We are a small toy brand. We sell display kits through a large retail chain that reopens the price every year. Its buyers want a pocket-sized rhinoceros beetle, built from pieces that fit ordinary toy bricks. Collectors and children from eight up should build it by hand, without tools or glue, then pose it on a shelf and have it stay put. They should also be able to plug the finished beetle onto their own brick models.

It has to read as a beetle at arm's length: smooth coloured wing cases, a dark head, a long lower horn and a short upper one, and six clawed legs. There is nothing to charge or wind, and the hand does all the moving.

It sells at about 12 US dollars, so the works price is tight, and we expect to be asked for less each year.

The maker is a toy moulding firm with its own toolroom, presses from 25 to 200 tonnes, pad printing, welding and packing. It buys in wire parts, stampings, die castings, extrusions, printed samples and cartons.

| Need | Target or limit |
|---|---|
| Volume | 50,000 kits a year |
| Works price, bagged, with tools spread over four years | 4 dollars at most |
| Size in display pose | 110 long, 90 wide, 80 mm high at most |
| Mass | 30 g at most |
| Pieces in the kit | 35 to 60 |
| Brick system to fit | studs 8 mm apart, seats 4.8 mm, layers 3.2 mm, accessory bars 3.2 mm |
| Head nod from display pose | 30° up and 30° down |
| Each leg | rises 30° from its stance; swings 10° in all |
| Standing | holds its pose on any three feet that balance it |
| Re-posing | still holds after 500 changes |
| Safety | EN 71-1 and ASTM F963, including sharp points |

## Design

**What a leg has to hold**

The hardest case is three feet on the table, two on one side and one on the other. The lone middle foot takes about half the weight. At the 30 g limit that is 0.15 N, and the claw tip stands 26 mm out from its hip hinge, so the hinge must hold 0.15 × 26 = 3.9 N mm. A front leg is longer, about 50 mm when straight. With both front legs out straight and one rear foot down, each front foot also takes nearly half the weight: 0.15 × 50 = 7.5 N mm, or 5.5 at the 22 g I expect. I design every hip for 6 N mm, enough for a beetle of up to 24 g while the clips are new. The head and horns, about 7 g some 15 mm ahead of the neck, ask only 1 N mm there.

**How much beetle fits the limits**

The back is six studs long and four wide. With the horn forward and the rear legs back, that makes about 93 mm. An eight-stud back adds 16 mm and leaves only about 1 mm under the 110 mm limit, too little for legs and horns set by hand.

The front legs get a knee, because they do the gesturing. A knee adds 20.6 mm to a leg. Straight middle legs with knees would span over 110 mm against the 90 allowed, and knees on the other four legs would add eight pieces to a kit with a tight price. So those legs are one sleeve and one claw.

**Twenty-seven joints without a screw**

I consider three kinds of joint. Pinned metal hinges hold well, but 27 bought pins and their fitting don't suit a 4 dollar kit. Ball joints turn every way in one grip, so twisting a foot can let the leg sag, and they don't fit the system's 3.2 mm bars. I choose separate friction joints in the brick sizes:

- **Lifting joints** are a C-shaped clip on a 3.2 bar. The seat is 3.12 and the throat 3.04. I estimate 8 N mm at a hip and 6 at the loosest, to be tested.
- **Twisting joints** are a 3.2 shank in an oval bore, 3.14 by 3.4. A round bore of 3.14 would have to stretch by 0.06/3.14 = 1.9 %, about 44 MPa in ABS, which is at its yield. The oval touches on two sides only, so the sleeve bends instead.
- **Swinging hips** turn on a stud, in a socket 4.8 by 5.8 that springs in the same way.

The clip fingers see an estimated 31 MPa as the bar snaps through, and up to 35 at the tight end of the tolerance, against a yield of 42.

**One plastic, held to hundredths**

Everything is ABS. Acetal wears well, but it is slippery where I need friction. It also shrinks about 2 % against 0.5 %, which over the 40 mm between a wing case's two gripping seats is 0.8 mm to control instead of 0.2.

Studs are 4.87 in 4.80 seats. With ±0.01 on each, the grip stays between 0.05 and 0.09. At ±0.05 the same pair could be 0.03 loose. That rules out printing, and 2.2 million pieces a year would rule it out anyway. The pieces are injection moulded in precision tools.

**Hips trapped between two plates**

A hip on one stud would peel off when its leg is lifted. So the round hip plates lie in a layer of their own, with the spine plate above and the belly plate below, gripped by one stud each way. A 1 × 2 plate fills the gap between the middle and rear hips. The front and middle hips sit on neighbouring studs with 0.2 between them, which limits how far the middle legs swing. The belly plate narrows to a 1 × 3 foot with seats for the owner's own bricks.

**A smooth back from two shells**

Stacked slopes would leave steps and joints across the wing cases. I mould each case as one shell, up to 19 high, with 1.5 walls and a 1.8 roof. One wide shell would save a tool, but two give a real seam along the back, 0.2 wide at the top of the crown.

Each case grips only its first and last stud, so shrinkage along the row can't make six grips fight each other. The first of these studs is on the neck plate, so pressing on the cases locks the neck in. The ribs inside stand only near the two ends, and where they join the roof they are at most 0.6 of its thickness, so that no sink mark should show.

**A head that faces three ways**

Stacked bricks only sit level, and the head must nod, so it hangs on a clip hinge low down, just ahead of the wing cases. Its core carries studs on top, in front and at both ends. One solid head moulding would be simpler, but it would be thick, and it would take away the most interesting part of the build.

The brow is the same clip plate as the neck, turned on edge, and it holds the short horn. Below the core, a chin brick carries the long horn's bar. Wedge plates and cheeks press on from the sides. The wedge plates' tails stop 0.4 short of a full stud, so they pass the wing cases as the head nods.

**Claws that level the beetle**

Six hand-set legs never reach the table together. Each claw's tip is offset 6 mm from its shank, so twisting the claw raises or lowers the foot. The long horn is one moulding, shaped as three bones with waists between them. Recesses in its flanks leave a 1 mm web, which keeps the thick parts from sinking.

**Where the tool money goes**

There are 44 pieces from 22 tools. Eight of these tools make 30 of the pieces: hips, both sleeves, claws, knee clips, 1 × 2 plates, clip plates and upper cheeks. Hips, clip sleeves and claws run in eight cavities. The wing cases, head core and chin brick run in two, and the rest in four.

Claws, horns and sleeves part along their middle plane. Only bores, side studs and the clip plate's jaw need slides. Plates gated on a stud leave a small stub there, so the plates above are recessed by 0.5 to clear it. Nothing is bought in, and there are no cables.

**Building and mending**

1. Press the spacer and hips onto the belly plate, then the spine plate over them.
2. Add the neck's two plates and press on the wing cases.
3. Build the head aside and snap it into the neck.
4. Add the horns with their sleeves, then the legs from the hip outwards.

A claw, horn or leg pulls off by hand and goes back the same way. Whether an eight-year-old can press every piece home isn't shown; the forces must be measured.

**Check against the brief**

- **Volume:** met. The cavity counts above make 9.6 shots a kit, or 480,000 a year; at about 12 s each that is 1,600 press hours, of the 8,760 in one press's year.
- **Works price:** not costed. Shared pieces, one plastic, no bought parts and only two knees serve it. Tools, plastic, press hours and packing have to be priced: over 200,000 kits, each 100,000 dollars of tools adds 0.50. Room for yearly cuts is just as open.
- **Size:** met, about 93 × 78 × 70 mm.
- **Mass:** met by estimate, about 22 g; to be weighed.
- **Pieces:** met, 44.
- **Brick system:** met in the drawn sizes; the grip is to be tested, also that of the belly's seats on the owner's studs.
- **Head nod:** met, 47° up and 42° down.
- **Legs:** met. The least rise is 38.5° and the least swing 13.5°, both at the middle legs.
- **Standing on three feet:** to be tested. The need is about 5.5 N mm at 22 g, against an estimated 6 at the loosest hip. ABS relaxes under steady strain, which can take that margin. Before release the hip clips need a tighter seat than 3.12, with the finger stress worked out again.
- **500 changes:** to be tested. ABS runs dry on ABS, and wear eats directly into the grip. At the loosest hip 0.005 of wear already takes the whole margin, so this too calls for the tighter seat.
- **Safety:** to be tested. Claws and short horn end in balls of 0.75 and 0.8 radius. Cut off flat, the long horn would end in a face about 2 mm across with square edges, which can scratch a child, so it ends in a ball too, of 1 radius.

The weak spots are still open. The fits depend on ±0.01. A slide face only 0.018 out on each side takes 0.036 from a bore's 0.06 grip, so the first shots must be gauged and the steel corrected. Limbs stop where they meet a neighbour, and forcing them further strains the clip. If a sum shows that it then loses grip, the limbs need stops that spare it. A raised head pushed hard at the horn pops out of its neck, which at least can be snapped back.

design.py (build123d, millimetres) builds the pieces and their assembly, and ends with product, the parts list, where each made piece names the folder of its shop programs. Its other words: bodies: what moves as one, the first standing still; joins: how the copies of a body hold; joints: a tree, each at 0 in the pose drawn; stops: copies that meet at the end of a range; order: each copy with the way it comes from, and how far; show: about six seconds of the product at work; yearly: how many are made in a year; spec: the ratings, loads, sizes and flows of such a product; drives: what moves each axis.

FILE: design.py
"""Brick-built rhinoceros beetle: a kit of ABS mouldings, pressed and clipped together and posed by hand."""

from math import atan2, cos, degrees, radians, sin, sqrt, tan

from build123d import *


# The brick system: 8 mm grid, 3.2 mm layers, 4.8 mm stud seats, 3.2 mm bars.
# The pieces are precision moulded, as bricks are: studs grip by 0.05 to 0.09, shanks by 0.04 to 0.08 and clips by 0.06 to 0.1.
GRIP_TOL = 0.01  # plus or minus, on studs, seats, bars, shanks, bores and throats
SPAN_TOL = 0.02  # plus or minus, from the first stud or seat of a long piece to its last
PITCH = 8
PLAY = 0.1  # a face stands this far inside its grid line
PLATE = 3.2
BRICK = 3 * PLATE
HALF = PITCH / 2 - PLAY
WALL = 1.5
SOCKET = 4.8
SOCKET_DEPTH = 2
STUD_D = 4.87  # 0.07 tight in its seat
STUD_H = 1.7
STUD_LAND = 0.6  # a stud grips only at the seat's rim, where the wall gives
RELIEF = 0.1  # a stud or shank tapers this much a side beyond its land
STUD_BORE = 2.8  # in hollow studs
STUB_ROOM = 0.5  # a plate is recessed under each stud, for the gate's stub on the stud below
ROOF = PLATE - SOCKET_DEPTH
TUBE_D = 6.51
TUBE_BORE = 4.7
PIN_D = 3.1  # guides the studs and leaves the gripping to the walls
PIN_BORE = 1.2  # keeps a pin from sinking the face above it
RIB = 1
CORNER = 0.4  # inside a stud seat
LEAD_IN = 0.3
EDGE = 0.15
ROUND = 0.2  # on the cheeks of hinges
DRAFT = 0.6  # on walls taller than a plate
LEAN = tan(radians(DRAFT))

# Clips, bars, shanks and bores
BAR_D = 3.2
SEAT_D = 3.12  # a clip is 0.08 tight on its bar
THROAT = 3.04  # catches by 0.16: the fingers bear 31 MPa as the bar passes, three quarters of the yield stress
BORE = (3.14, 3.4)  # oval, 0.06 tight between the flats: the sleeve springs round a shank
CLIP_D = 5.4
CLIP_W = 3.3
CLIP_LIP = 1.7  # from the seat's centre to the fingertips
FORK_GAP = CLIP_W + 2 * PLAY
BAR_Z = 2.1
LUG_R = 2.1
VENT_D = 1.5

# Plates with a bar or a clip
HIP_REACH = 8
HIP_SOCKET = (SOCKET, 5.8)  # oval, so that it springs on its stud and can be turned
SPACER_X = -20  # the plate between the middle and the rear hips
CLIP_REACH = 8.3
CLIP_Z = CLIP_D / 2
CLIP_HEEL = 1.2  # the arm rises this much off the lower finger, so that both fingers spring
CLIP_BLEND = 0.4  # between the arm and the fingers
BELLY_LIP = 1.4
BELLY_STUDS = 4

# Sleeves
SLEEVE_D = 5.5
SLEEVE_FLATS = 5
SLEEVE_START = 4.3
SLEEVE_END = 11.8
FORK_WINDOW = 4.7  # clears the knee clip's corners by 0.25
MOUTH_FLARE = 0.2
BORE_FLOOR = 0.9
BORE_DEPTH = SLEEVE_END - SLEEVE_START - BORE_FLOOR
VENT_FROM_FLOOR = 0.9
NECK_H = 2.9
FORK_R = 2.6
FORK_POINT = 5.6
FORK_TIP_R = 0.8
FORK_W = 5.6
FORK_NOTCH = (4, 2.3, 1.2)  # in both edges of each cheek, at its root: along, aside, diameter

# Knee clip: half of its outline, from the back of the jaw to its tip
JAW = [(-2.8, 3.7), (-0.6, 3.7), (2.6, 2.1)]
JAW_CORNER = 0.5  # rounded to clear the fork
JAW_SLOT = (4, 1)  # behind the bar, so that the thick jaws can spread
THIGH = 8.8  # from the hip sleeve's mouth to the knee
THIGH_HOLE_AT = 5.6
THIGH_HOLE_DEPTH = 0.7  # blind, for the shank's strength

# Claws and horns: along, aside, radius
SHANK = 4.5
SHANK_LAND = 2.5  # the length that grips, from the sleeve's mouth
CLAW = [(0, 0, 2), (3.6, 0.1, 1.9), (7.2, 1.2, 1.7), (10.8, 3.7, 1.3), (14.4, 5.6, 0.9), (18, 6, 0.75)]
CLAW_TIP_HEADING = 2
SHORT_HORN = [(0, 0, 1.9), (3.2, -0.1, 1.8), (6.3, -1, 1.3), (9.5, -2.8, 0.8)]
SHORT_HORN_TIP_HEADING = -36
LONG_SHANK = 6

# Long horn, three bones: along, up, heading, height of the flank, width, height of the bevels
BONES = [
    [(0, 0, 0, 3, 3.8, 0.7), (1.3, 0, 0, 4.3, 4.6, 1.1), (4.8, 0.8, 12, 3.4, 3.8, 1), (8.6, 1.8, 22, 3, 3.8, 1), (13, 3.5, 31, 3.5, 4.6, 1.3), (13.5, 3.8, 31, 3, 3.8, 0.9)],
    [(14.4, 4.3, 35, 3.3, 3.8, 0.9), (14.9, 4.6, 35, 4.1, 4.6, 1.3), (16.7, 6.5, 43, 3.7, 3.5, 0.9), (18.7, 9.2, 53, 3.1, 3, 0.8), (20.5, 12.1, 65, 3, 3.6, 0.9), (22, 15.1, 75, 3.9, 5, 1.3),
     (22.2, 16, 75, 3.3, 4, 1)],
    [(22.6, 17.1, 78, 3.2, 4, 0.9), (22.7, 17.8, 78, 3.8, 5, 1.3), (22.6, 20.2, 88, 3.3, 3.6, 0.8), (22.1, 23.1, 102, 2.7, 2.6, 0.5), (20.2, 28.1, 112, 1.9, 2, 0.3), (18.3, 32.9, 113, 0.8, 1.7, 0.5)],
]
LONG_TIP_R = 1  # the ball on the last section, whose corners lie inside it
WAIST = (2.8, 3.3, 0.7)  # flank, width and bevels between two bones
HOLLOWS = [  # the recess in each bone's flanks: along, up, width
    [(3.3, 0.3, 2.3), (7.6, 1.5, 1.8), (11.7, 3, 2.1)],
    [(16, 5.8, 2.3), (19, 9.7, 1.9), (21.4, 13.6, 2.2)],
    [(22.7, 19.4, 2.2), (22.5, 21, 1.8), (22.2, 22.6, 1.3)],
]
BONE_WEB = 1
HOLLOW_BLEND = 0.4  # round the floor of a recess
LAND_BLEND = 0.3  # between a bone's bevels and its land, as a share of its width

# Wing case
CASE_STUDS = 6
CASE_STRAIGHT = 2  # studs before the skirt draws in
CASE_ROWS = [  # x from the front, height of the crown, slope of the flank in degrees
    (1, 10.7, 49), (-4, 14.9, 44), (-8, 17.2, 44), (-12, 18.5, 44), (-16, 19, 45), (-20, 18.9, 48), (-24, 18.2, 52),
    (-28, 17.1, 56), (-32, 15.5, 60), (-36, 13.3, 63), (-40, 10.4, 66), (-44, 6.8, 69), (-49, 0.9, 72),
]
CASE_ROOF = 1.8
CASE_RIB = 0.9  # at its foot; where it joins the roof it is 0.6 of that at most, so as to leave no sink
CASE_TAIL = 8.2
NOTCH_X = (-20.8, -28.5, -36.2)
NOTCH_W = 4.4
NOTCH_H = 2
CASE_BLEND = 0.25  # on the creases between crown, flank, skirt and ends
LEDGE_Z = 11.6  # the front wall's top, from which the crown steps back toward the seam
LEDGE = [(0, -8.4), (-1.2, -1), (-3.2, 1)]  # the crown's front edge, seen from above
SEAT_SPAN = (CASE_STUDS - 1) * PITCH  # a case grips its first and its last stud, where its roof is low
TAIL_STUD = -PITCH / 2 - SEAT_SPAN

# Head
UPRIGHT = PLATE / 2  # the core's face stands out of the grid as a bracket's upright does
CORE_FACE = PITCH / 2 + UPRIGHT  # from the stud row to the face that takes the brow plate
BROW_Z = BRICK - PITCH / 2
TEMPLE_Z = BROW_Z - PLATE / 4  # the cheeks' studs: the wedge plates lie a quarter plate lower than the brow
CHIN_H = 2 * PLATE
NECK_REACH = 8.2
NECK_Z = 5.8
HORN_REACH = 7.5
HORN_BAR = 13
HORN_BAR_END = 0.5
HORN_LUG_W = 1.4
SLOPE_LIP = 2
SLOPE_ROOF = 0.95
CAP_H = 6.2
CHEEK_H = 6.5  # 0.1 over two plates, for the skin above the stud
CHEEK_LIP = 2.2
JOWL_FRONT = 6.7
JOWL_LAND = 1.3
WEDGE_TAIL = 7.6  # 0.4 short of a stud, so that it swings clear of the wing case
WEDGE_LAND = 0.9
WEDGE_WALL = 1.2

# The pose
STANCE = 5  # the back rises toward the head, so that all six claws stand on the table
RIDE = 21.4
NECK = 18
LONG_HORN_LIFT = 10
SHORT_HORN_LIFT = 39
LEGS = {  # x of the stud, side, swing forward, drop, thigh twist, knee, claw twist
    "right front": (-4, -1, 20, 25, -13, 68, -112),
    "left front": (-4, 1, 11, 23, 17, -59, 82),
    "right middle": (-12, -1, 0, 19, None, None, 169),
    "left middle": (-12, 1, 0, 19, None, None, -169),
    "right rear": (-28, -1, -26, 30, None, None, 59),
    "left rear": (-28, 1, -26, 30, None, None, -59),
}
VENT_TO_LEFT = ("left front", "right middle", "right rear")  # hip sleeves whose hole faces left, seen from the body


# ---- features that the bricks share

def span(studs):
    return studs * PITCH - 2 * PLAY


def grid(nx, ny):
    return [((i - (nx - 1) / 2) * PITCH, (j - (ny - 1) / 2) * PITCH) for i in range(nx) for j in range(ny)]


def soften(part, radius=EDGE):
    """Rounds every edge but those of the rim, where the mould parts."""
    fillet([e for e in part.edges() if e.bounding_box().max.Z > 0.01], radius)


def arcs(part, radius):
    return [e for e in part.edges().filter_by(GeomType.CIRCLE) if abs(e.radius - radius) < 0.005]


def peg(plane, diameter, length, land):
    """A stud or shank standing on the plane: its gripping land, a slight taper and its lead-in."""
    r = diameter / 2
    with BuildSketch(Plane(plane.origin, plane.x_dir, -plane.y_dir)) as section:
        Polygon((0, 0), (r, 0), (r, land), (r - RELIEF, length - LEAD_IN), (r - RELIEF - LEAD_IN, length), (0, length), align=None)
    revolve(section.sketch, Axis(plane.origin, plane.z_dir))


def studs(plane, places):
    for x, y in places:
        peg(Plane(plane.from_local_coords((x, y, 0)), plane.x_dir, plane.z_dir), STUD_D, STUD_H, STUD_LAND)


def underside(nx, ny):
    """The room for the studs below: they wedge between the walls, and the tubes of a wide plate."""
    with BuildSketch() as room:
        RectangleRounded(span(nx) - 2 * WALL, span(ny) - 2 * WALL, CORNER)
        if min(nx, ny) == 1:
            with Locations(*grid(max(nx - 1, 1), max(ny - 1, 1))):
                Circle(PIN_D / 2, mode=Mode.SUBTRACT)
        else:
            with Locations(*grid(nx - 1, ny - 1)):
                Circle(TUBE_D / 2, mode=Mode.SUBTRACT)
                Circle(TUBE_BORE / 2)
    return room.sketch


def stud_seat(x, y, z):
    """The square mouth of a seat for one stud."""
    with BuildSketch(mode=Mode.PRIVATE) as seat:
        RectangleRounded(SOCKET, SOCKET, CORNER)
    return seat.face().moved(Pos(x, y, z))


def narrowing(face, height):
    """A prism on the face, straight where studs are gripped and with draft above."""
    upper = face.moved(Pos(Z=SOCKET_DEPTH))
    with BuildPart() as prism:
        extrude(face, SOCKET_DEPTH, dir=(0, 0, 1))
        if face.inner_wires():
            extrude(upper, height - SOCKET_DEPTH, taper=DRAFT)
        else:
            rim = upper.outer_wire().offset_2d(-(height - SOCKET_DEPTH) * LEAN, Kind.INTERSECTION)
            loft([upper, Face(rim).moved(Pos(Z=height - SOCKET_DEPTH))], ruled=True)
    return prism.part


def core_out(room, depth):
    for face in room.faces():
        add(narrowing(face, depth), mode=Mode.SUBTRACT)


def clip_seat(reach):
    """The seat and throat of a clip whose fingers point along +x and end at reach."""
    with BuildSketch() as seat:
        Circle(SEAT_D / 2)
        lip, flare = THROAT / 2, THROAT / 2 + LEAD_IN
        Polygon((0, -lip), (reach - 2 * LEAD_IN, -lip), (reach, -flare), (reach + 1, -flare), (reach + 1, flare), (reach, flare), (reach - 2 * LEAD_IN, lip), (0, lip), align=None)
    return seat.sketch


def bar(x, z, length):
    with Locations((x, 0, z)):
        Cylinder(BAR_D / 2, length, rotation=(90, 0, 0))


def lugs(root, reach, z, width):
    """Two arms with round ends, one on each side of the clip that takes their bar."""
    with BuildSketch(Plane.XZ.offset(FORK_GAP / 2)) as arm:
        with Locations((reach, z)):
            Circle(LUG_R)
        with Locations(((root + reach) / 2, z - LUG_R + PLATE / 2)):
            Rectangle(abs(reach - root), PLATE)
    extrude(arm.sketch, width)
    extrude(arm.sketch.mirror(Plane.XZ), width, dir=(0, 1, 0))


# ---- body

def make_plate(nx=1, ny=2):
    with BuildPart() as plate:
        with BuildSketch():
            Rectangle(span(nx), span(ny))
        extrude(amount=PLATE)
        soften(plate)
        extrude(underside(nx, ny), SOCKET_DEPTH, mode=Mode.SUBTRACT)
        studs(Plane.XY.offset(PLATE), grid(nx, ny))
        with BuildSketch(Plane.XY.offset(SOCKET_DEPTH)):
            with Locations(*grid(nx, ny)):
                Circle(STUD_BORE / 2)
        extrude(amount=STUB_ROOM, mode=Mode.SUBTRACT)
    return plate.part


def make_spine_plate():
    return make_plate(CASE_STUDS, 2)


def make_belly_plate():
    """An inverted slope, one plate high: 2 x 4 hollow studs above, bevelled all round to a foot that takes 1 x 3."""
    with BuildPart() as belly:
        with BuildSketch():
            Rectangle(span(BELLY_STUDS - 1), span(1))
        with BuildSketch(Plane.XY.offset(PLATE - BELLY_LIP)) as lip:
            Rectangle(span(BELLY_STUDS), span(2))
        loft(ruled=True)
        extrude(lip.sketch, BELLY_LIP)
        extrude(underside(BELLY_STUDS - 1, 1), SOCKET_DEPTH, mode=Mode.SUBTRACT)
        studs(Plane.XY.offset(PLATE), grid(BELLY_STUDS, 2))
        with Locations(*[(x, y, PLATE + STUD_H) for x, y in grid(BELLY_STUDS, 2)]):
            Hole(STUD_BORE / 2, STUD_H)
    return belly.part


def make_clip_plate():
    with BuildPart() as plate:
        add(make_plate())
        with BuildSketch(Plane.XZ) as clip:
            with Locations((CLIP_REACH, CLIP_Z)):
                Circle(CLIP_D / 2)
                with Locations((CLIP_LIP, 0)):
                    Rectangle(CLIP_D, CLIP_D, align=(Align.MIN, Align.CENTER), mode=Mode.SUBTRACT)
            root = HALF - LEAD_IN
            Polygon((root, 0), (HALF, 0), (HALF + CLIP_HEEL, CLIP_HEEL), (CLIP_REACH, CLIP_HEEL), (CLIP_REACH, PLATE), (root, PLATE), align=None)
            fillet(clip.vertices().filter_by_position(Axis.X, HALF + PLAY, CLIP_REACH - PLAY), CLIP_BLEND)
            add(clip_seat(CLIP_LIP).moved(Pos(CLIP_REACH, CLIP_Z)), mode=Mode.SUBTRACT)
        extrude(amount=CLIP_W / 2, both=True)
    return plate.part


def make_hip_plate():
    with BuildPart() as hip:
        with BuildSketch():
            Circle(HALF)
        extrude(amount=PLATE)
        lugs(0, HIP_REACH, BAR_Z, HALF - FORK_GAP / 2)
        rim = [e for e in hip.edges() if abs(e.center().Y) > HALF - PLAY and e.length > PLATE]
        fillet([*rim, *(e for e in arcs(hip, HALF) if e.center().X < 0)], ROUND)
        bar(HIP_REACH, BAR_Z, FORK_GAP)
        with BuildSketch():
            Ellipse(HIP_SOCKET[0] / 2, HIP_SOCKET[1] / 2)
        extrude(amount=SOCKET_DEPTH, mode=Mode.SUBTRACT)
        studs(Plane.XY.offset(PLATE), grid(1, 1))
    return hip.part


def case_skin(wall=0):
    """Crown and flank of the right wing case, or of the room under them, before the skirt is cut."""
    sections = []
    for k, (x, crown, flank) in enumerate(CASE_ROWS):
        before, after = CASE_ROWS[max(k - 1, 0)], CASE_ROWS[min(k + 1, len(CASE_ROWS) - 1)]
        fall, slope = (after[1] - before[1]) / (after[0] - before[0]), tan(radians(flank))
        top = crown - wall * sqrt(1 + fall**2)
        shoulder = -2 * HALF - PLAY + wall * (sqrt(1 + fall**2 + slope**2) - sqrt(1 + fall**2)) / slope
        edge, deep = -2 * PITCH - 1, -5 * PITCH
        with BuildSketch(Plane.YZ.offset(x)) as section:
            Polygon((-edge, deep), (-edge, top), (shoulder, top), (edge, top - slope * (shoulder - edge)), (edge, deep), align=None)
        sections.append(section.sketch.face())
    with BuildPart() as skin:
        loft(sections)
    return skin.part


CASE_H = max(row[1] for row in CASE_ROWS)
SEAM = Plane((0, -PLAY, CASE_H), z_dir=(0, -1, LEAN))  # narrowest on the crown, where it shows
CASE_PLAN = [(-PLAY, 0), (PLAY - CASE_STUDS * PITCH, 0), (PLAY - CASE_STUDS * PITCH, -CASE_TAIL), (-CASE_STRAIGHT * PITCH, PLAY - 2 * PITCH), (-PLAY, PLAY - 2 * PITCH)]


def case_outside():
    """Skirt, flank and crown, running on past the seam."""
    with BuildPart() as outside:
        with BuildSketch():
            Polygon(*[(x, y or PLATE) for x, y in CASE_PLAN], align=None)
        extrude(amount=CASE_H + 1, taper=DRAFT)
        add(case_skin(), mode=Mode.INTERSECT)
        fillet([e for e in outside.edges() if e.bounding_box().max.Z > PLAY and e.bounding_box().min.Y < 0], CASE_BLEND)
        with BuildSketch(Plane.XY.offset(LEDGE_Z)):
            Polygon(*LEDGE, (LEDGE[-1][0], 2 * PITCH), (PITCH, 2 * PITCH), (PITCH, LEDGE[0][1]), align=None)
        extrude(amount=PITCH, dir=(0, 0, 1), taper=-DRAFT, mode=Mode.SUBTRACT)
    return outside.part


def case_room():
    """What the core takes out: the room between the walls, less the low ribs that grip the first and the last stud."""
    with BuildSketch() as plan:
        Polygon(*[(x, y or -PLAY) for x, y in CASE_PLAN], align=None)
        offset(amount=-WALL, kind=Kind.INTERSECTION)
        with Locations((TAIL_STUD + SOCKET / 2, 0)):
            Rectangle(CASE_RIB, 2 * PITCH, align=(Align.MIN, Align.MAX), mode=Mode.SUBTRACT)
        with Locations((TAIL_STUD, -PLAY - WALL - SOCKET)):
            Rectangle(CASE_RIB, PITCH, align=(Align.CENTER, Align.MAX), mode=Mode.SUBTRACT)
        with Locations((-PLAY - WALL, -PLAY - WALL)):
            Rectangle(SOCKET + CASE_RIB, SOCKET + CASE_RIB, align=Align.MAX, mode=Mode.SUBTRACT)
    with BuildPart() as room:
        for face in (*plan.faces(), stud_seat(-PITCH / 2, -PITCH / 2, 2 * PLATE)):
            add(narrowing(face, CASE_H))
        add(case_skin(CASE_ROOF), mode=Mode.INTERSECT)
        extrude(plan.sketch, SOCKET_DEPTH, dir=(0, 0, 1))
    return room.part


def case_recess():
    """The corner that the neck's two plates take."""
    with BuildPart() as recess:
        with BuildSketch():
            with Locations((-PITCH - PLAY, -PITCH - PLAY)):
                Rectangle(2 * PITCH, 2 * PITCH, align=Align.MIN)
        extrude(amount=2 * PLATE, taper=DRAFT)
    return recess.part


def case_notches():
    (x0, y0), (x1, y1) = CASE_PLAN[2:4]
    with BuildPart() as notches:
        with BuildSketch():
            with Locations(*[(x, y0 + (y1 - y0) * (x - x0) / (x1 - x0)) for x in NOTCH_X]):
                Rectangle(NOTCH_W, 2 * WALL + LEAD_IN, rotation=degrees(atan2(y1 - y0, x1 - x0)))
        extrude(amount=NOTCH_H)
    return notches.part


def make_right_wing_case():
    with BuildPart() as case:
        add(case_outside())
        split(bisect_by=SEAM)
        add(case_room(), mode=Mode.SUBTRACT)
        add(case_recess(), mode=Mode.SUBTRACT)
        add(case_notches(), mode=Mode.SUBTRACT)
    return case.part


def make_left_wing_case():
    with BuildPart() as case:
        add(make_right_wing_case())
        mirror(about=Plane.XZ, mode=Mode.REPLACE)
    return case.part


# ---- limbs: each hinge lies along y at the origin, and each limb points along +x

def barrel(start, flats):
    """A sleeve's barrel; flats is the axis that its two flats face."""
    with BuildSketch(Plane.YZ.offset(start)) as section:
        Circle(SLEEVE_D / 2)
        Rectangle(SLEEVE_FLATS, SLEEVE_D + 1, rotation=0 if flats == "y" else 90, mode=Mode.INTERSECT)
    extrude(section.sketch, SLEEVE_END - start)


def oval(flats, grow=0):
    """The section of a bore, narrowest between the barrel's flats."""
    with BuildSketch(mode=Mode.PRIVATE) as section:
        Ellipse(BORE[0] / 2 + grow, BORE[1] / 2 + grow, rotation=0 if flats == "y" else 90)
    return section.face()


def bore(start, flats):
    """The seat for a 3.2 shank, with its lead-in, in a barrel that begins at start."""
    floor, throat, mouth = (Plane.YZ.offset(x) for x in (start + BORE_FLOOR, SLEEVE_END - LEAD_IN, SLEEVE_END))
    with BuildPart() as seat:
        extrude(floor * oval(flats), throat.origin.X - floor.origin.X)
        loft([throat * oval(flats), mouth * oval(flats, MOUTH_FLARE)], ruled=True)
    return seat.part


def vent(start, plane):
    """The hole in one flat, left by the pin that steadies the bore's core."""
    with BuildSketch(plane) as hole:
        with Locations((start + BORE_FLOOR + VENT_FROM_FLOOR, 0)):
            Circle(VENT_D / 2)
    extrude(hole.sketch, SLEEVE_D, mode=Mode.SUBTRACT)


def make_clip_sleeve():
    with BuildPart() as sleeve:
        barrel(SLEEVE_START, "y")
        fillet(sleeve.edges(), EDGE)
        with BuildSketch(Plane.XZ):
            Circle(CLIP_D / 2)
            Rectangle(SLEEVE_START, NECK_H, align=(Align.MIN, Align.CENTER))
            with Locations((-CLIP_LIP, 0)):
                Rectangle(CLIP_D, CLIP_D, align=(Align.MAX, Align.CENTER), mode=Mode.SUBTRACT)
            add(clip_seat(CLIP_LIP), rotation=180, mode=Mode.SUBTRACT)
        extrude(amount=CLIP_W / 2, both=True)
        fillet([e for e in arcs(sleeve, CLIP_D / 2) if e.center().X < CLIP_D / 2], EDGE)
        add(bore(SLEEVE_START, "y"), mode=Mode.SUBTRACT)
        vent(SLEEVE_START, Plane.XZ)
    return sleeve.part


def make_fork_sleeve():
    with BuildPart() as fork:
        barrel(0, "z")
        fillet(fork.faces().sort_by(Axis.X)[-1].edges(), EDGE)
        with BuildPart() as cheeks:
            with BuildSketch(Plane.XZ) as drop:
                along = FORK_R**2 / FORK_POINT
                high = sqrt(FORK_R**2 - along**2)
                with BuildLine():
                    ThreePointArc((along, high), (-FORK_R, 0), (along, -high))
                    Polyline((along, -high), (FORK_POINT, 0), (along, high))
                make_face()
                fillet(drop.vertices().sort_by(Axis.X)[-1], FORK_TIP_R)
            extrude(amount=FORK_W / 2, both=True)
            fillet(cheeks.faces().filter_by(Axis.Y).edges(), ROUND)
        with BuildSketch():
            with Locations((FORK_WINDOW, 0)):
                Rectangle(2 * FORK_WINDOW, FORK_GAP, align=(Align.MAX, Align.CENTER))
        extrude(amount=SLEEVE_D, both=True, mode=Mode.SUBTRACT)
        with BuildSketch(Plane.XZ):
            x, z, width = FORK_NOTCH
            with Locations((x, z + width), (x, -z - width)):
                SlotCenterToCenter(2 * width, width, rotation=90)
        extrude(amount=SLEEVE_D, both=True, mode=Mode.SUBTRACT)
        bar(0, 0, FORK_GAP)
        add(bore(FORK_WINDOW, "z"), mode=Mode.SUBTRACT)
        vent(FORK_WINDOW, Plane.XY)
    return fork.part


def make_knee_clip():
    back, tip = JAW[0][0], JAW[-1][0]
    with BuildPart() as knee:
        with BuildSketch(Plane.XZ) as jaws:
            Polygon(*[(x, -z) for x, z in JAW], *JAW[::-1], align=None)
            fillet(jaws.vertices().group_by(Axis.X)[0], JAW_CORNER)
            add(clip_seat(tip), mode=Mode.SUBTRACT)
            with Locations(((JAW_SLOT[1] - SEAT_D) / 2, 0)):
                SlotOverall(*JAW_SLOT, rotation=90, mode=Mode.SUBTRACT)
        extrude(amount=CLIP_W / 2, both=True)
        peg(Plane((back, 0, 0), (0, 1, 0), (-1, 0, 0)), BAR_D, THIGH + back + BORE_DEPTH - PLAY, THIGH + back + SHANK_LAND)  # ends 0.1 short of the bore's floor
        with BuildSketch(Plane.XZ.offset(-BAR_D / 2)):
            with Locations((-THIGH_HOLE_AT, 0)):
                Circle(VENT_D / 2)
        extrude(amount=THIGH_HOLE_DEPTH, mode=Mode.SUBTRACT)
    return knee.part


def heading(angle):
    return cos(radians(angle)), 0, sin(radians(angle))


def spike(rows, tip_heading):
    """A round, tapering spike with a ball tip on a 3.2 shank; it curves in the xz plane."""
    with BuildLine() as spine:
        Spline(*[(x, 0, z) for x, z, _ in rows], tangents=[(1, 0, 0), heading(tip_heading)])
    path = spine.line.edge()
    places = [0, *(path.param_at_point((x, 0, z)) for x, z, _ in rows[1:-1]), 1]
    with BuildPart() as horn:
        for place, (_, _, radius) in zip(places, rows):
            with BuildSketch(Plane(path @ place, (0, 1, 0), path % place)):
                Circle(radius)
        loft()
        tip = rows[-1][2]
        with BuildSketch(Plane(path @ 1, (0, 1, 0), (path % 1).cross(Vector(0, -1, 0)))):
            with BuildLine():
                CenterArc((0, 0), tip, 0, 90)
                Polyline((0, tip), (0, 0), (tip, 0))
            make_face()
        revolve(axis=Axis(path @ 1, path % 1))
        peg(Plane((0, 0, 0), (0, 1, 0), (-1, 0, 0)), BAR_D, SHANK, SHANK_LAND)
    return horn.part


def make_claw():
    return spike(CLAW, CLAW_TIP_HEADING)


def make_short_horn():
    return spike(SHORT_HORN, SHORT_HORN_TIP_HEADING)


def bone_section(x, z, angle, flank, width, bevel):
    """Eight-sided: two flat flanks, and bevels that blend into a land in front and behind."""
    with BuildSketch(Plane((x, 0, z), (0, 1, 0), heading(angle))) as section:
        a, b, land = width / 2, flank / 2, width / 6
        Polygon((a, -b), (a, b), (land, b + bevel), (-land, b + bevel), (-a, b), (-a, -b), (-land, -b - bevel), (land, -b - bevel), align=None)
        fillet([v for v in section.vertices() if abs(v.X) < a - PLAY], LAND_BLEND * width)
    return section.sketch.face()


def hollow(circles):
    """The recess in a bone's right flank: a curved slot with round ends, through three circles."""
    centres, radii = [Vector(x, z) for x, z, _ in circles], [width / 2 for _, _, width in circles]
    path = Edge.make_three_point_arc(*centres)
    ways = [path % 0, (centres[2] - centres[0]).normalized(), path % 1]
    left, right = ([c + Vector(-w.Y, w.X) * r * side for c, w, r in zip(centres, ways, radii)] for side in (1, -1))
    with BuildPart() as recess:
        with BuildSketch(Plane.XZ.offset(BONE_WEB / 2)) as slot:
            with BuildLine():
                ThreePointArc(*right)
                ThreePointArc(right[2], centres[2] + ways[2] * radii[2], left[2])
                ThreePointArc(*left[::-1])
                ThreePointArc(left[0], centres[0] - ways[0] * radii[0], right[0])
            make_face()
            fillet(slot.vertices(), min(radii) - PLAY)
        extrude(amount=BAR_D, dir=(0, -1, 0))
        fillet(recess.faces().sort_by(Axis.Y)[-1].edges(), HOLLOW_BLEND)
    return recess.part


def make_long_horn():
    with BuildPart() as horn:
        for rows in BONES:
            sections = [bone_section(*row) for row in rows]
            pointed = rows is BONES[-1]
            loft(sections[:2])
            loft(sections[1:] if pointed else sections[1:-1])
            if not pointed:
                loft(sections[-2:])
        for lower, upper in zip(BONES, BONES[1:]):
            loft([bone_section(*row[:3], *WAIST) for row in (lower[-1], upper[0])])
        for circles in HOLLOWS:
            recess = hollow(circles)
            add([recess, recess.mirror(Plane.XZ)], mode=Mode.SUBTRACT)
        x, z, *_ = BONES[-1][-1]
        with Locations((x, 0, z)):
            Sphere(LONG_TIP_R)
        peg(Plane((0, 0, 0), (0, 1, 0), (-1, 0, 0)), BAR_D, LONG_SHANK, SHANK_LAND)
    return horn.part


# ---- head

def side_studs(plane, places):
    """Hollow studs on a brick's side; they start inside the wall, which may have draft."""
    for x, y in places:
        root = Plane(plane.from_local_coords((x, y, -LEAD_IN)), plane.x_dir, plane.z_dir)
        peg(root, STUD_D, STUD_H + LEAD_IN, STUD_LAND + LEAD_IN)
        with BuildSketch(root.offset(2 * LEAD_IN)) as hole:
            Circle(STUD_BORE / 2)
        extrude(hole.sketch, STUD_H, mode=Mode.SUBTRACT)


def end_studs(z):
    for side in (-1, 1):
        side_studs(Plane((0, side * span(2) / 2, z), (1, 0, 0), (0, side, 0)), grid(1, 1))


def make_head_core():
    """A 1 x 2 brick with a bracket's upright for the brow, end studs for the cheeks and the neck's bar."""
    with BuildPart() as core:
        with BuildSketch(Plane.XZ):
            Polygon((-HALF + NECK_Z * LEAN, 0), (CORE_FACE, 0), (CORE_FACE, BRICK), (-HALF + (BRICK - NECK_Z) * LEAN, BRICK), (-HALF, NECK_Z), align=None)
        extrude(amount=span(2) / 2, both=True)
        fillet([*core.faces().sort_by(Axis.Z)[-1].edges(), *core.edges().filter_by(Axis.Z)], EDGE)
        lugs(-HALF + LEAD_IN, -NECK_REACH, NECK_Z, HALF - FORK_GAP / 2)
        bar(-NECK_REACH, NECK_Z, FORK_GAP)
        with BuildSketch(mode=Mode.PRIVATE) as room:
            with Locations((WALL - HALF, 0)):
                Rectangle(HALF + CORE_FACE - 2 * WALL, span(2) - 2 * WALL, align=(Align.MIN, Align.CENTER))
            Rectangle(span(2), RIB, mode=Mode.SUBTRACT)
            Circle(PIN_D / 2, mode=Mode.SUBTRACT)
            with Locations((SOCKET / 2, -PITCH / 2), (SOCKET / 2, PITCH / 2)):
                Rectangle(PLATE, WALL, align=(Align.MIN, Align.CENTER), mode=Mode.SUBTRACT)
        core_out(room.sketch, BRICK - ROOF)
        studs(Plane.XY.offset(BRICK), grid(1, 2))
        side_studs(Plane((CORE_FACE, 0, BROW_Z), (0, 0, -1), (1, 0, 0)), grid(1, 2))
        end_studs(TEMPLE_Z)
    return core.part


def make_chin_brick():
    with BuildPart() as chin:
        with BuildSketch():
            Rectangle(span(1), span(2))
        extrude(amount=CHIN_H, taper=DRAFT)
        lugs(HALF - LEAD_IN, HORN_REACH, BAR_Z, HORN_LUG_W)
        fillet([e for e in arcs(chin, LUG_R) if abs(e.center().Y) > FORK_GAP / 2 + PLAY], ROUND)
        bar(HORN_REACH, BAR_Z, HORN_BAR)
        fillet([e for e in arcs(chin, BAR_D / 2) if abs(e.center().Y) > HORN_BAR / 2 - PLAY], HORN_BAR_END)
        core_out(underside(1, 2), CHIN_H - ROOF)
        studs(Plane.XY.offset(CHIN_H), grid(1, 2))
        end_studs(CHIN_H + TEMPLE_Z - PITCH)
    return chin.part


def sloped_brick(height, roof):
    """A 1 x 2 brick under the roof planes (a point and the way into the brick), hollowed to an even skin."""
    with BuildPart() as brick:
        with BuildSketch():
            Rectangle(span(1), span(2))
        extrude(amount=height + 1, taper=DRAFT)
        for point, inward in roof:
            split(bisect_by=Plane(point, z_dir=inward))
        soften(brick)
        with BuildPart(mode=Mode.SUBTRACT):
            add(narrowing(underside(1, 2).face(), height))
            Cylinder(PIN_BORE / 2, SOCKET_DEPTH + WALL, align=(Align.CENTER, Align.CENTER, Align.MIN))
            for point, inward in roof:
                split(bisect_by=Plane(point, z_dir=inward).offset(SLOPE_ROOF))
    return brick.part


def make_neck_cap():
    return sloped_brick(CAP_H, [((HALF, 0, SLOPE_LIP), (SLOPE_LIP - CAP_H, 0, -span(1)))])


def make_nose():
    rise, wide = BRICK - SLOPE_LIP, span(2) / 2
    return sloped_brick(BRICK, [((-HALF, 0, SLOPE_LIP), (rise, 0, -span(1))), *(((0, side * wide, SLOPE_LIP), (0, -side * rise, -wide)) for side in (-1, 1))])


def make_right_wedge_plate():
    """Two studs in a row along y; the wing stands out behind them, widest at +y."""
    wide = span(2) / 2
    with BuildPart() as wedge:
        with BuildSketch() as plan:
            Polygon((HALF, -wide), (HALF, wide), (-HALF - WEDGE_TAIL, wide), (-HALF - WEDGE_TAIL, wide - WEDGE_LAND), (-HALF, -wide), align=None)
        extrude(amount=PLATE)
        soften(wedge)
        with BuildSketch():
            add(plan.sketch)
            offset(amount=-WEDGE_WALL, kind=Kind.INTERSECTION)
            split(bisect_by=Plane.YZ.offset(-HALF), keep=Keep.BOTTOM)
            add(underside(1, 2))
        extrude(amount=SOCKET_DEPTH, mode=Mode.SUBTRACT)
        studs(Plane.XY.offset(PLATE), grid(1, 2))
    return wedge.part


def make_left_wedge_plate():
    with BuildPart() as wedge:
        add(make_right_wedge_plate())
        mirror(about=Plane.XZ, mode=Mode.REPLACE)
    return wedge.part


CHEEK_RADIUS = (span(2) ** 2 + (CHEEK_H - CHEEK_LIP) ** 2) / (2 * (CHEEK_H - CHEEK_LIP))


def under_curve(wall):
    """All that lies under the cheeks' curve, less a wall."""
    with BuildSketch(Plane.XZ) as side:
        with Locations((-span(2) / 2, CHEEK_H - CHEEK_RADIUS)):
            Circle(CHEEK_RADIUS - wall)
    extrude(side.sketch, PITCH, both=True, mode=Mode.INTERSECT)


def cheek_step():
    """The room for the wedge plate, under a cheek's high half."""
    with BuildPart() as step:
        with BuildSketch():
            with Locations((PLAY, 0)):
                Rectangle(4 * PITCH, 6 * PITCH, align=(Align.MAX, Align.CENTER))
        extrude(amount=PLATE, taper=DRAFT)
    return step.part


def cheek_notch():
    """The stud notch, which opens through a lower cheek's slanted face."""
    with BuildPart() as notch:
        with BuildSketch():
            with Locations((PLAY + WALL, SOCKET / 2)):
                Rectangle(PITCH, PITCH, align=(Align.MIN, Align.MAX))
        extrude(amount=STUD_H + PLAY)
    return notch.part


def curved_slope(outline, seats):
    """A 2 x 1 curved slope, whose high half stands one plate higher than its low half."""
    with BuildPart() as slope:
        with BuildSketch():
            Polygon(*outline, align=None)
        extrude(amount=CHEEK_H + 1, taper=DRAFT)
        under_curve(0)
        soften(slope)
        add(cheek_step(), mode=Mode.SUBTRACT)
        with BuildPart(mode=Mode.SUBTRACT):
            for x, floor in seats:
                add(narrowing(stud_seat(x, 0, floor), CHEEK_H))
            under_curve(SLOPE_ROOF)
    return slope.part


def make_upper_cheek():
    long = span(2) / 2
    return curved_slope([(-long, -HALF), (long, -HALF), (long, HALF), (-long, HALF)], [(-PITCH / 2, PLATE), (PITCH / 2, 0)])


def make_right_lower_cheek():
    long, cut = span(2) / 2, span(1) - JOWL_LAND
    with BuildPart() as cheek:
        add(curved_slope([(-long, -HALF), (JOWL_FRONT - cut, -HALF), (JOWL_FRONT, HALF - JOWL_LAND), (JOWL_FRONT, HALF), (-long, HALF)], [(-PITCH / 2, PLATE)]))
        add(cheek_notch(), mode=Mode.SUBTRACT)
    return cheek.part


def make_left_lower_cheek():
    with BuildPart() as cheek:
        add(make_right_lower_cheek())
        mirror(about=Plane.XZ, mode=Mode.REPLACE)
    return cheek.part

# ---- where the pieces lie

BODY = Pos(Z=RIDE) * Rot(Y=-STANCE)  # under the wing cases' front edge
NECK_PLATE = BODY * Pos(-PITCH / 2, 0, PLATE)
NECK_AXIS = NECK_PLATE * Pos(CLIP_REACH, 0, CLIP_Z)
CORE = NECK_AXIS * Rot(Y=-NECK) * Pos(NECK_REACH, 0, -NECK_Z)
CHIN = CORE * Pos(Z=-CHIN_H)
BROW = CORE * Pos(CORE_FACE, 0, BROW_Z) * Rot(Y=90) * Rot(Z=180)
NOSE = BROW * Pos(Z=PLATE) * Rot(Z=180)
TEMPLE = {side: CORE * Pos(0, side * span(2) / 2, TEMPLE_Z - PITCH / 2) * Rot(X=-side * 90) for side in (-1, 1)}
UPPER_CHEEK = {side: TEMPLE[side] * Pos(PITCH / 2, -side * PITCH / 2) for side in (-1, 1)}
LOWER_CHEEK = {side: TEMPLE[side] * Pos(PITCH / 2, side * PITCH / 2) for side in (-1, 1)}
MOUTH = Pos(X=SLEEVE_END)
LONG_SLEEVE = CHIN * Pos(HORN_REACH, 0, BAR_Z) * Rot(Y=-LONG_HORN_LIFT)
SHORT_SLEEVE = BROW * Pos(CLIP_REACH, 0, CLIP_Z) * Rot(Z=180) * Rot(Y=-90 - SHORT_HORN_LIFT)

HIP, SLEEVE, KNEE, FOREARM, FOOT = {}, {}, {}, {}, {}
for leg, (stud_x, side, swing, drop, thigh_twist, bend, claw_twist) in LEGS.items():
    HIP[leg] = BODY * Pos(stud_x, side * PITCH / 2, -2 * PLATE) * Rot(Z=side * (90 - swing))
    SLEEVE[leg] = HIP[leg] * Pos(HIP_REACH, 0, BAR_Z) * Rot(Y=drop)
    FOOT[leg] = SLEEVE[leg] * MOUTH * Rot(X=claw_twist)
    if bend is not None:
        KNEE[leg] = SLEEVE[leg] * MOUTH * Pos(X=THIGH) * Rot(X=thigh_twist + 90)
        FOREARM[leg] = KNEE[leg] * Rot(Y=bend)
        FOOT[leg] = FOREARM[leg] * MOUTH * Rot(X=claw_twist - 90)

if __name__ == "__main__":
    plate, clip_plate, hip_plate, upper_cheek = make_plate(), make_clip_plate(), make_hip_plate(), make_upper_cheek()
    clip_sleeve, fork_sleeve, knee_clip, claw = make_clip_sleeve(), make_fork_sleeve(), make_knee_clip(), make_claw()
    assembly = Compound(children=[
        BODY * Pos(-CASE_STUDS * PITCH / 2, 0, -PLATE) * make_spine_plate(),  # Spine plate-1
        BODY * Pos(-BELLY_STUDS * PITCH / 2, 0, -3 * PLATE) * make_belly_plate(),  # Belly plate-1
        BODY * Pos(SPACER_X, 0, -2 * PLATE) * plate,  # Plate-1
        BODY * Pos(X=-PITCH / 2) * plate,  # Plate-2
        NECK_PLATE * clip_plate,  # Clip plate-1
        BODY * make_right_wing_case(),  # Right wing case-1
        BODY * make_left_wing_case(),  # Left wing case-1
        CORE * make_head_core(),  # Head core-1
        CHIN * make_chin_brick(),  # Chin brick-1
        CORE * Pos(Z=BRICK) * make_neck_cap(),  # Neck cap-1
        BROW * clip_plate,  # Clip plate-2
        NOSE * make_nose(),  # Nose-1
        TEMPLE[-1] * make_right_wedge_plate(),  # Right wedge plate-1
        TEMPLE[1] * make_left_wedge_plate(),  # Left wedge plate-1
        *[place * upper_cheek for place in UPPER_CHEEK.values()],  # Upper cheek
        LOWER_CHEEK[-1] * make_right_lower_cheek(),  # Right lower cheek-1
        LOWER_CHEEK[1] * make_left_lower_cheek(),  # Left lower cheek-1
        *[place * hip_plate for place in HIP.values()],  # Hip plate
        *[SLEEVE[leg] * Rot(X=180 * (leg in VENT_TO_LEFT)) * clip_sleeve for leg in LEGS],  # Clip sleeve
        LONG_SLEEVE * Rot(X=180) * clip_sleeve,  # Clip sleeve-7
        *[place * knee_clip for place in KNEE.values()],  # Knee clip
        *[FOREARM[leg] * Rot(X=180 * (leg not in VENT_TO_LEFT)) * fork_sleeve for leg in FOREARM],  # Fork sleeve
        SHORT_SLEEVE * fork_sleeve,  # Fork sleeve-3
        *[place * claw for place in FOOT.values()],  # Claw
        LONG_SLEEVE * MOUTH * make_long_horn(),  # Long horn-1
        SHORT_SLEEVE * MOUTH * make_short_horn(),  # Short horn-1
    ])

BLACK = ["Spine plate", "Belly plate", "Plate", "Clip plate", "Hip plate", "Head core", "Chin brick", "Neck cap", "Nose", "Right wedge plate", "Left wedge plate",
         "Upper cheek", "Right lower cheek", "Left lower cheek", "Clip sleeve", "Knee clip", "Fork sleeve", "Claw", "Long horn", "Short horn"]
YELLOW = ["Right wing case", "Left wing case"]

X, Y, Z = (1, 0, 0), (0, 1, 0), (0, 0, 1)

# How far each joint turns from the pose, the others left as posed, and the two pieces that meet at each end; claws and horns twist all round
RANGES = {
    "neck": ((-42.5, "Right wedge plate-1", "Hip plate-1"), (47, "Neck cap-1", "Right wing case-1")),
    "long horn lift": ((-137, "Clip sleeve-7", "Chin brick-1"), (7, "Clip sleeve-7", "Nose-1")),
    "short horn lift": ((-54, "Short horn-1", "Long horn-1"), (120, "Fork sleeve-3", "Neck cap-1")),
    "right front swing": ((-20.5, "Hip plate-1", "Hip plate-3"), (82, "Hip plate-1", "Hip plate-2")),
    "right front lift": ((-80, "Clip sleeve-1", "Belly plate-1"), (43, "Clip sleeve-1", "Right wing case-1")),
    "right front thigh shank": ((-144, "Claw-1", "Claw-3"), (203, "Claw-1", "Claw-3")),
    "right front knee": ((-185, "Claw-1", "Claw-3"), (69.5, "Fork sleeve-1", "Knee clip-1")),
    "left front swing": ((-11.5, "Hip plate-2", "Hip plate-4"), (71.5, "Claw-2", "Claw-1")),
    "left front lift": ((-85, "Clip sleeve-2", "Belly plate-1"), (41.5, "Clip sleeve-2", "Left wing case-1")),
    "left front thigh shank": ((-205.5, "Claw-2", "Claw-4"), (138, "Claw-2", "Claw-4")),
    "left front knee": ((-164.5, "Fork sleeve-2", "Claw-4"), (78.5, "Fork sleeve-2", "Knee clip-2")),
    "right middle swing": ((-2.5, "Hip plate-3", "Plate-1"), (12, "Hip plate-3", "Hip plate-1")),
    "right middle lift": ((-90, "Clip sleeve-3", "Belly plate-1"), (38.5, "Clip sleeve-3", "Right wing case-1")),
    "left middle swing": ((-2.5, "Hip plate-4", "Plate-1"), (11, "Hip plate-4", "Hip plate-2")),
    "left middle lift": ((-90, "Clip sleeve-4", "Belly plate-1"), (38.5, "Clip sleeve-4", "Left wing case-1")),
    "right rear swing": ((-1.5, "Hip plate-5", "Spine plate-1"), (28.5, "Hip plate-5", "Plate-1")),
    "right rear lift": ((-73, "Clip sleeve-5", "Belly plate-1"), (76, "Clip sleeve-5", "Right wing case-1")),
    "left rear swing": ((-1.5, "Hip plate-6", "Spine plate-1"), (28.5, "Hip plate-6", "Plate-1")),
    "left rear lift": ((-73, "Clip sleeve-6", "Belly plate-1"), (76, "Clip sleeve-6", "Left wing case-1")),
}


def way(place, axis, sign=1):
    return list((place * Pos(axis)).position * sign - place.position * sign)


def hinge(name, on, moves, place, axis, grip, sign=1):
    """A friction joint. To move a leg, or to bend the long horn far down, the beetle is picked up."""
    joint = {"name": name, "type": "hinge", "on": on, "moves": moves, "at": list(place.position), "axis": way(place, axis, sign), "holds_by": grip}
    if name in RANGES:
        joint["range"] = [end[0] for end in RANGES[name]]
    if name.startswith((*LEGS, "long horn lift")):
        joint["lifted"] = True
    return joint


def shank(name, on, moves, place, grip, depth):
    """A shank that is tight in its bore: it can be twisted, and pulled out."""
    joint = hinge(name, on, moves, place, X, grip)
    turn = {"turn": joint["range"]} if "range" in joint else {}
    return joint | {"type": "turn-slide", "comes_out": True, "range": {"slide": [0, depth], **turn}}


def put(copies, place, axis, sign=1, travel=12):
    return {"put": copies, "from": way(place, axis, sign), "travel": travel}


def tripod(side, other, up):
    """The front and rear leg of one side and the middle leg of the other, lifted and reaching forward (1) or set down (0)."""
    return {f"{side} front lift": 35 * up, f"{side} front swing": 12 * up, f"{side} front thigh shank.turn": 25 * up * LEGS[f"{side} front"][1], f"{side} front knee": -45 * up, f"{side} front claw shank.turn": 60 * up,
            f"{other} middle lift": 28 * up, f"{other} middle swing": 8 * up, f"{other} middle claw shank.turn": 30 * up,
            f"{side} rear lift": 35 * up, f"{side} rear swing": 18 * up, f"{side} rear claw shank.turn": 30 * up}


bodies = {
    "frame": ["Spine plate-1", "Belly plate-1", "Plate-1", "Plate-2", "Clip plate-1", "Right wing case-1", "Left wing case-1"],
    "head": ["Head core-1", "Chin brick-1", "Neck cap-1", "Clip plate-2", "Nose-1", "Right wedge plate-1", "Left wedge plate-1", "Upper cheek-1", "Upper cheek-2", "Right lower cheek-1", "Left lower cheek-1"],
    "long horn sleeve": ["Clip sleeve-7"], "long horn": ["Long horn-1"], "short horn sleeve": ["Fork sleeve-3"], "short horn": ["Short horn-1"],
}
# A hip's or the long horn's clip holds 8 N mm (6 to 10 over the tolerance), the neck's or the short horn's 7 (5 to 8.5), a knee 6, a shank 26 and a hip's two studs 48.
# On three feet the weight asks up to 5.5 N mm of a hip or thigh; the head asks about 1 of the neck.
# The stops only end the travel: forced on with 2 to 4 N at its tip, a limb strains its clip, and with 1.5 to 2 N at the horn the raised head pulls out of its own.
joints = [
    hinge("neck", "frame", "head", NECK_AXIS, Y, ["Clip plate-1", "Head core-1"], -1),
    hinge("long horn lift", "head", "long horn sleeve", LONG_SLEEVE, Y, ["Clip sleeve-7", "Chin brick-1"], -1),
    shank("long horn shank", "long horn sleeve", "long horn", LONG_SLEEVE * MOUTH, ["Long horn-1", "Clip sleeve-7"], LONG_SHANK),
    hinge("short horn lift", "head", "short horn sleeve", SHORT_SLEEVE, Y, ["Clip plate-2", "Fork sleeve-3"], -1),
    shank("short horn shank", "short horn sleeve", "short horn", SHORT_SLEEVE * MOUTH, ["Short horn-1", "Fork sleeve-3"], SHANK),
]
leg_steps = []
for n, (leg, (_, side, *_)) in enumerate(LEGS.items(), 1):
    hip, sleeve, knee, fork, claw = (f"{piece}-{n}" for piece in ("Hip plate", "Clip sleeve", "Knee clip", "Fork sleeve", "Claw"))
    bodies |= {f"{leg} hip": [hip], f"{leg} thigh": [sleeve], f"{leg} claw": [claw]}
    joints += [hinge(f"{leg} swing", "frame", f"{leg} hip", HIP[leg], Z, [hip, "Belly plate-1"], -side),  # the hip's own stud grips in the spine plate too
               hinge(f"{leg} lift", f"{leg} hip", f"{leg} thigh", SLEEVE[leg], Y, [sleeve, hip], -1)]
    leg_steps.append(put([sleeve], SLEEVE[leg], X))
    if leg in KNEE:
        bodies |= {f"{leg} knee": [knee], f"{leg} forearm": [fork]}
        joints += [shank(f"{leg} thigh shank", f"{leg} thigh", f"{leg} knee", SLEEVE[leg] * MOUTH, [knee, sleeve], BORE_DEPTH),
                   hinge(f"{leg} knee", f"{leg} knee", f"{leg} forearm", KNEE[leg], Y, [knee, fork], -side)]
        leg_steps += [put([knee], KNEE[leg], X), put([fork], KNEE[leg], X)]
    link, socket = (f"{leg} forearm", fork) if leg in KNEE else (f"{leg} thigh", sleeve)
    joints.append(shank(f"{leg} claw shank", link, f"{leg} claw", FOOT[leg], [claw, socket], SHANK))
    leg_steps.append(put([claw], FOOT[leg], X))

STUD_JOINS = [
    ("Belly plate-1", "Plate-1"), ("Plate-1", "Spine plate-1"), ("Spine plate-1", "Plate-2"), ("Plate-2", "Clip plate-1"),
    ("Spine plate-1", "Right wing case-1"), ("Spine plate-1", "Left wing case-1"), ("Clip plate-1", "Right wing case-1"), ("Clip plate-1", "Left wing case-1"),
    ("Chin brick-1", "Head core-1"), ("Head core-1", "Neck cap-1"), ("Head core-1", "Clip plate-2"), ("Clip plate-2", "Nose-1"),
    ("Head core-1", "Right wedge plate-1"), ("Head core-1", "Left wedge plate-1"), ("Chin brick-1", "Right wedge plate-1"), ("Chin brick-1", "Left wedge plate-1"),
    ("Right wedge plate-1", "Upper cheek-1"), ("Left wedge plate-1", "Upper cheek-2"), ("Right wedge plate-1", "Right lower cheek-1"), ("Left wedge plate-1", "Left lower cheek-1"),
]

product = {
    "name": "Brick-built rhinoceros beetle",
    "yearly": 50000,
    "pieces": {name: {"folder": name.lower().replace(" ", "_"), "material": "ABS", "finish": colour} for names, colour in ((BLACK, "#2b2b2d plastic"), (YELLOW, "#f5d21e plastic")) for name in names},
    "bodies": bodies,
    "joins": [[*pair, "press"] for pair in STUD_JOINS],
    "joints": joints,
    "stops": [{"joint": name + ".turn" * name.endswith("shank"), "at": at, "between": pair} for name, ends in RANGES.items() for at, *pair in ends],
    "drives": [],  # no motors, cables or boards: a hand sets every joint, and the grip of its clip, bore or stud seat keeps it there
    "order": [
        {"put": ["Belly plate-1"]},
        put(["Plate-1"], BODY, Z),
        *[put([f"Hip plate-{n}"], BODY, Z) for n in range(1, len(LEGS) + 1)],
        *[put([copy], BODY, Z) for copy in ("Spine plate-1", "Plate-2", "Clip plate-1")],
        *[put([copy], BODY, Z, travel=20) for copy in ("Right wing case-1", "Left wing case-1")],
        {"group": "head", "steps": [
            {"put": ["Chin brick-1"]},
            *[put([copy], CORE, Z) for copy in ("Head core-1", "Neck cap-1")],
            *[put([copy], BROW, Z) for copy in ("Clip plate-2", "Nose-1")],
            *[put([copy], TEMPLE[-1], Z) for copy in ("Right wedge plate-1", "Upper cheek-1", "Right lower cheek-1")],
            *[put([copy], TEMPLE[1], Z) for copy in ("Left wedge plate-1", "Upper cheek-2", "Left lower cheek-1")],
        ]},
        put(["@head"], BODY, X, travel=20),
        put(["Fork sleeve-3"], BROW, X),
        put(["Short horn-1"], SHORT_SLEEVE, X),
        put(["Clip sleeve-7"], LONG_SLEEVE, X, travel=20),
        put(["Long horn-1"], LONG_SLEEVE, X),
        *leg_steps,
    ],
    "show": [
        {"move": tripod("right", "left", 1) | {"neck": -14, "long horn lift": -15, "short horn lift": 70}, "seconds": 1.4},
        {"move": tripod("right", "left", 0) | {"long horn shank.turn": 25, "short horn shank.turn": 180}, "seconds": 1.1},
        {"move": tripod("left", "right", 1) | {"neck": 32, "long horn lift": 5, "short horn lift": -20, "long horn shank.turn": -25}, "seconds": 1.4},
        {"move": tripod("left", "right", 0) | {"neck": -8, "short horn lift": 30, "long horn shank.turn": 0, "short horn shank.turn": 360}, "seconds": 1.1},
        {"move": {"neck": 0, "long horn lift": 0, "short horn lift": 0}, "seconds": 1},
    ],
    "spec": {"grams": 20},
}
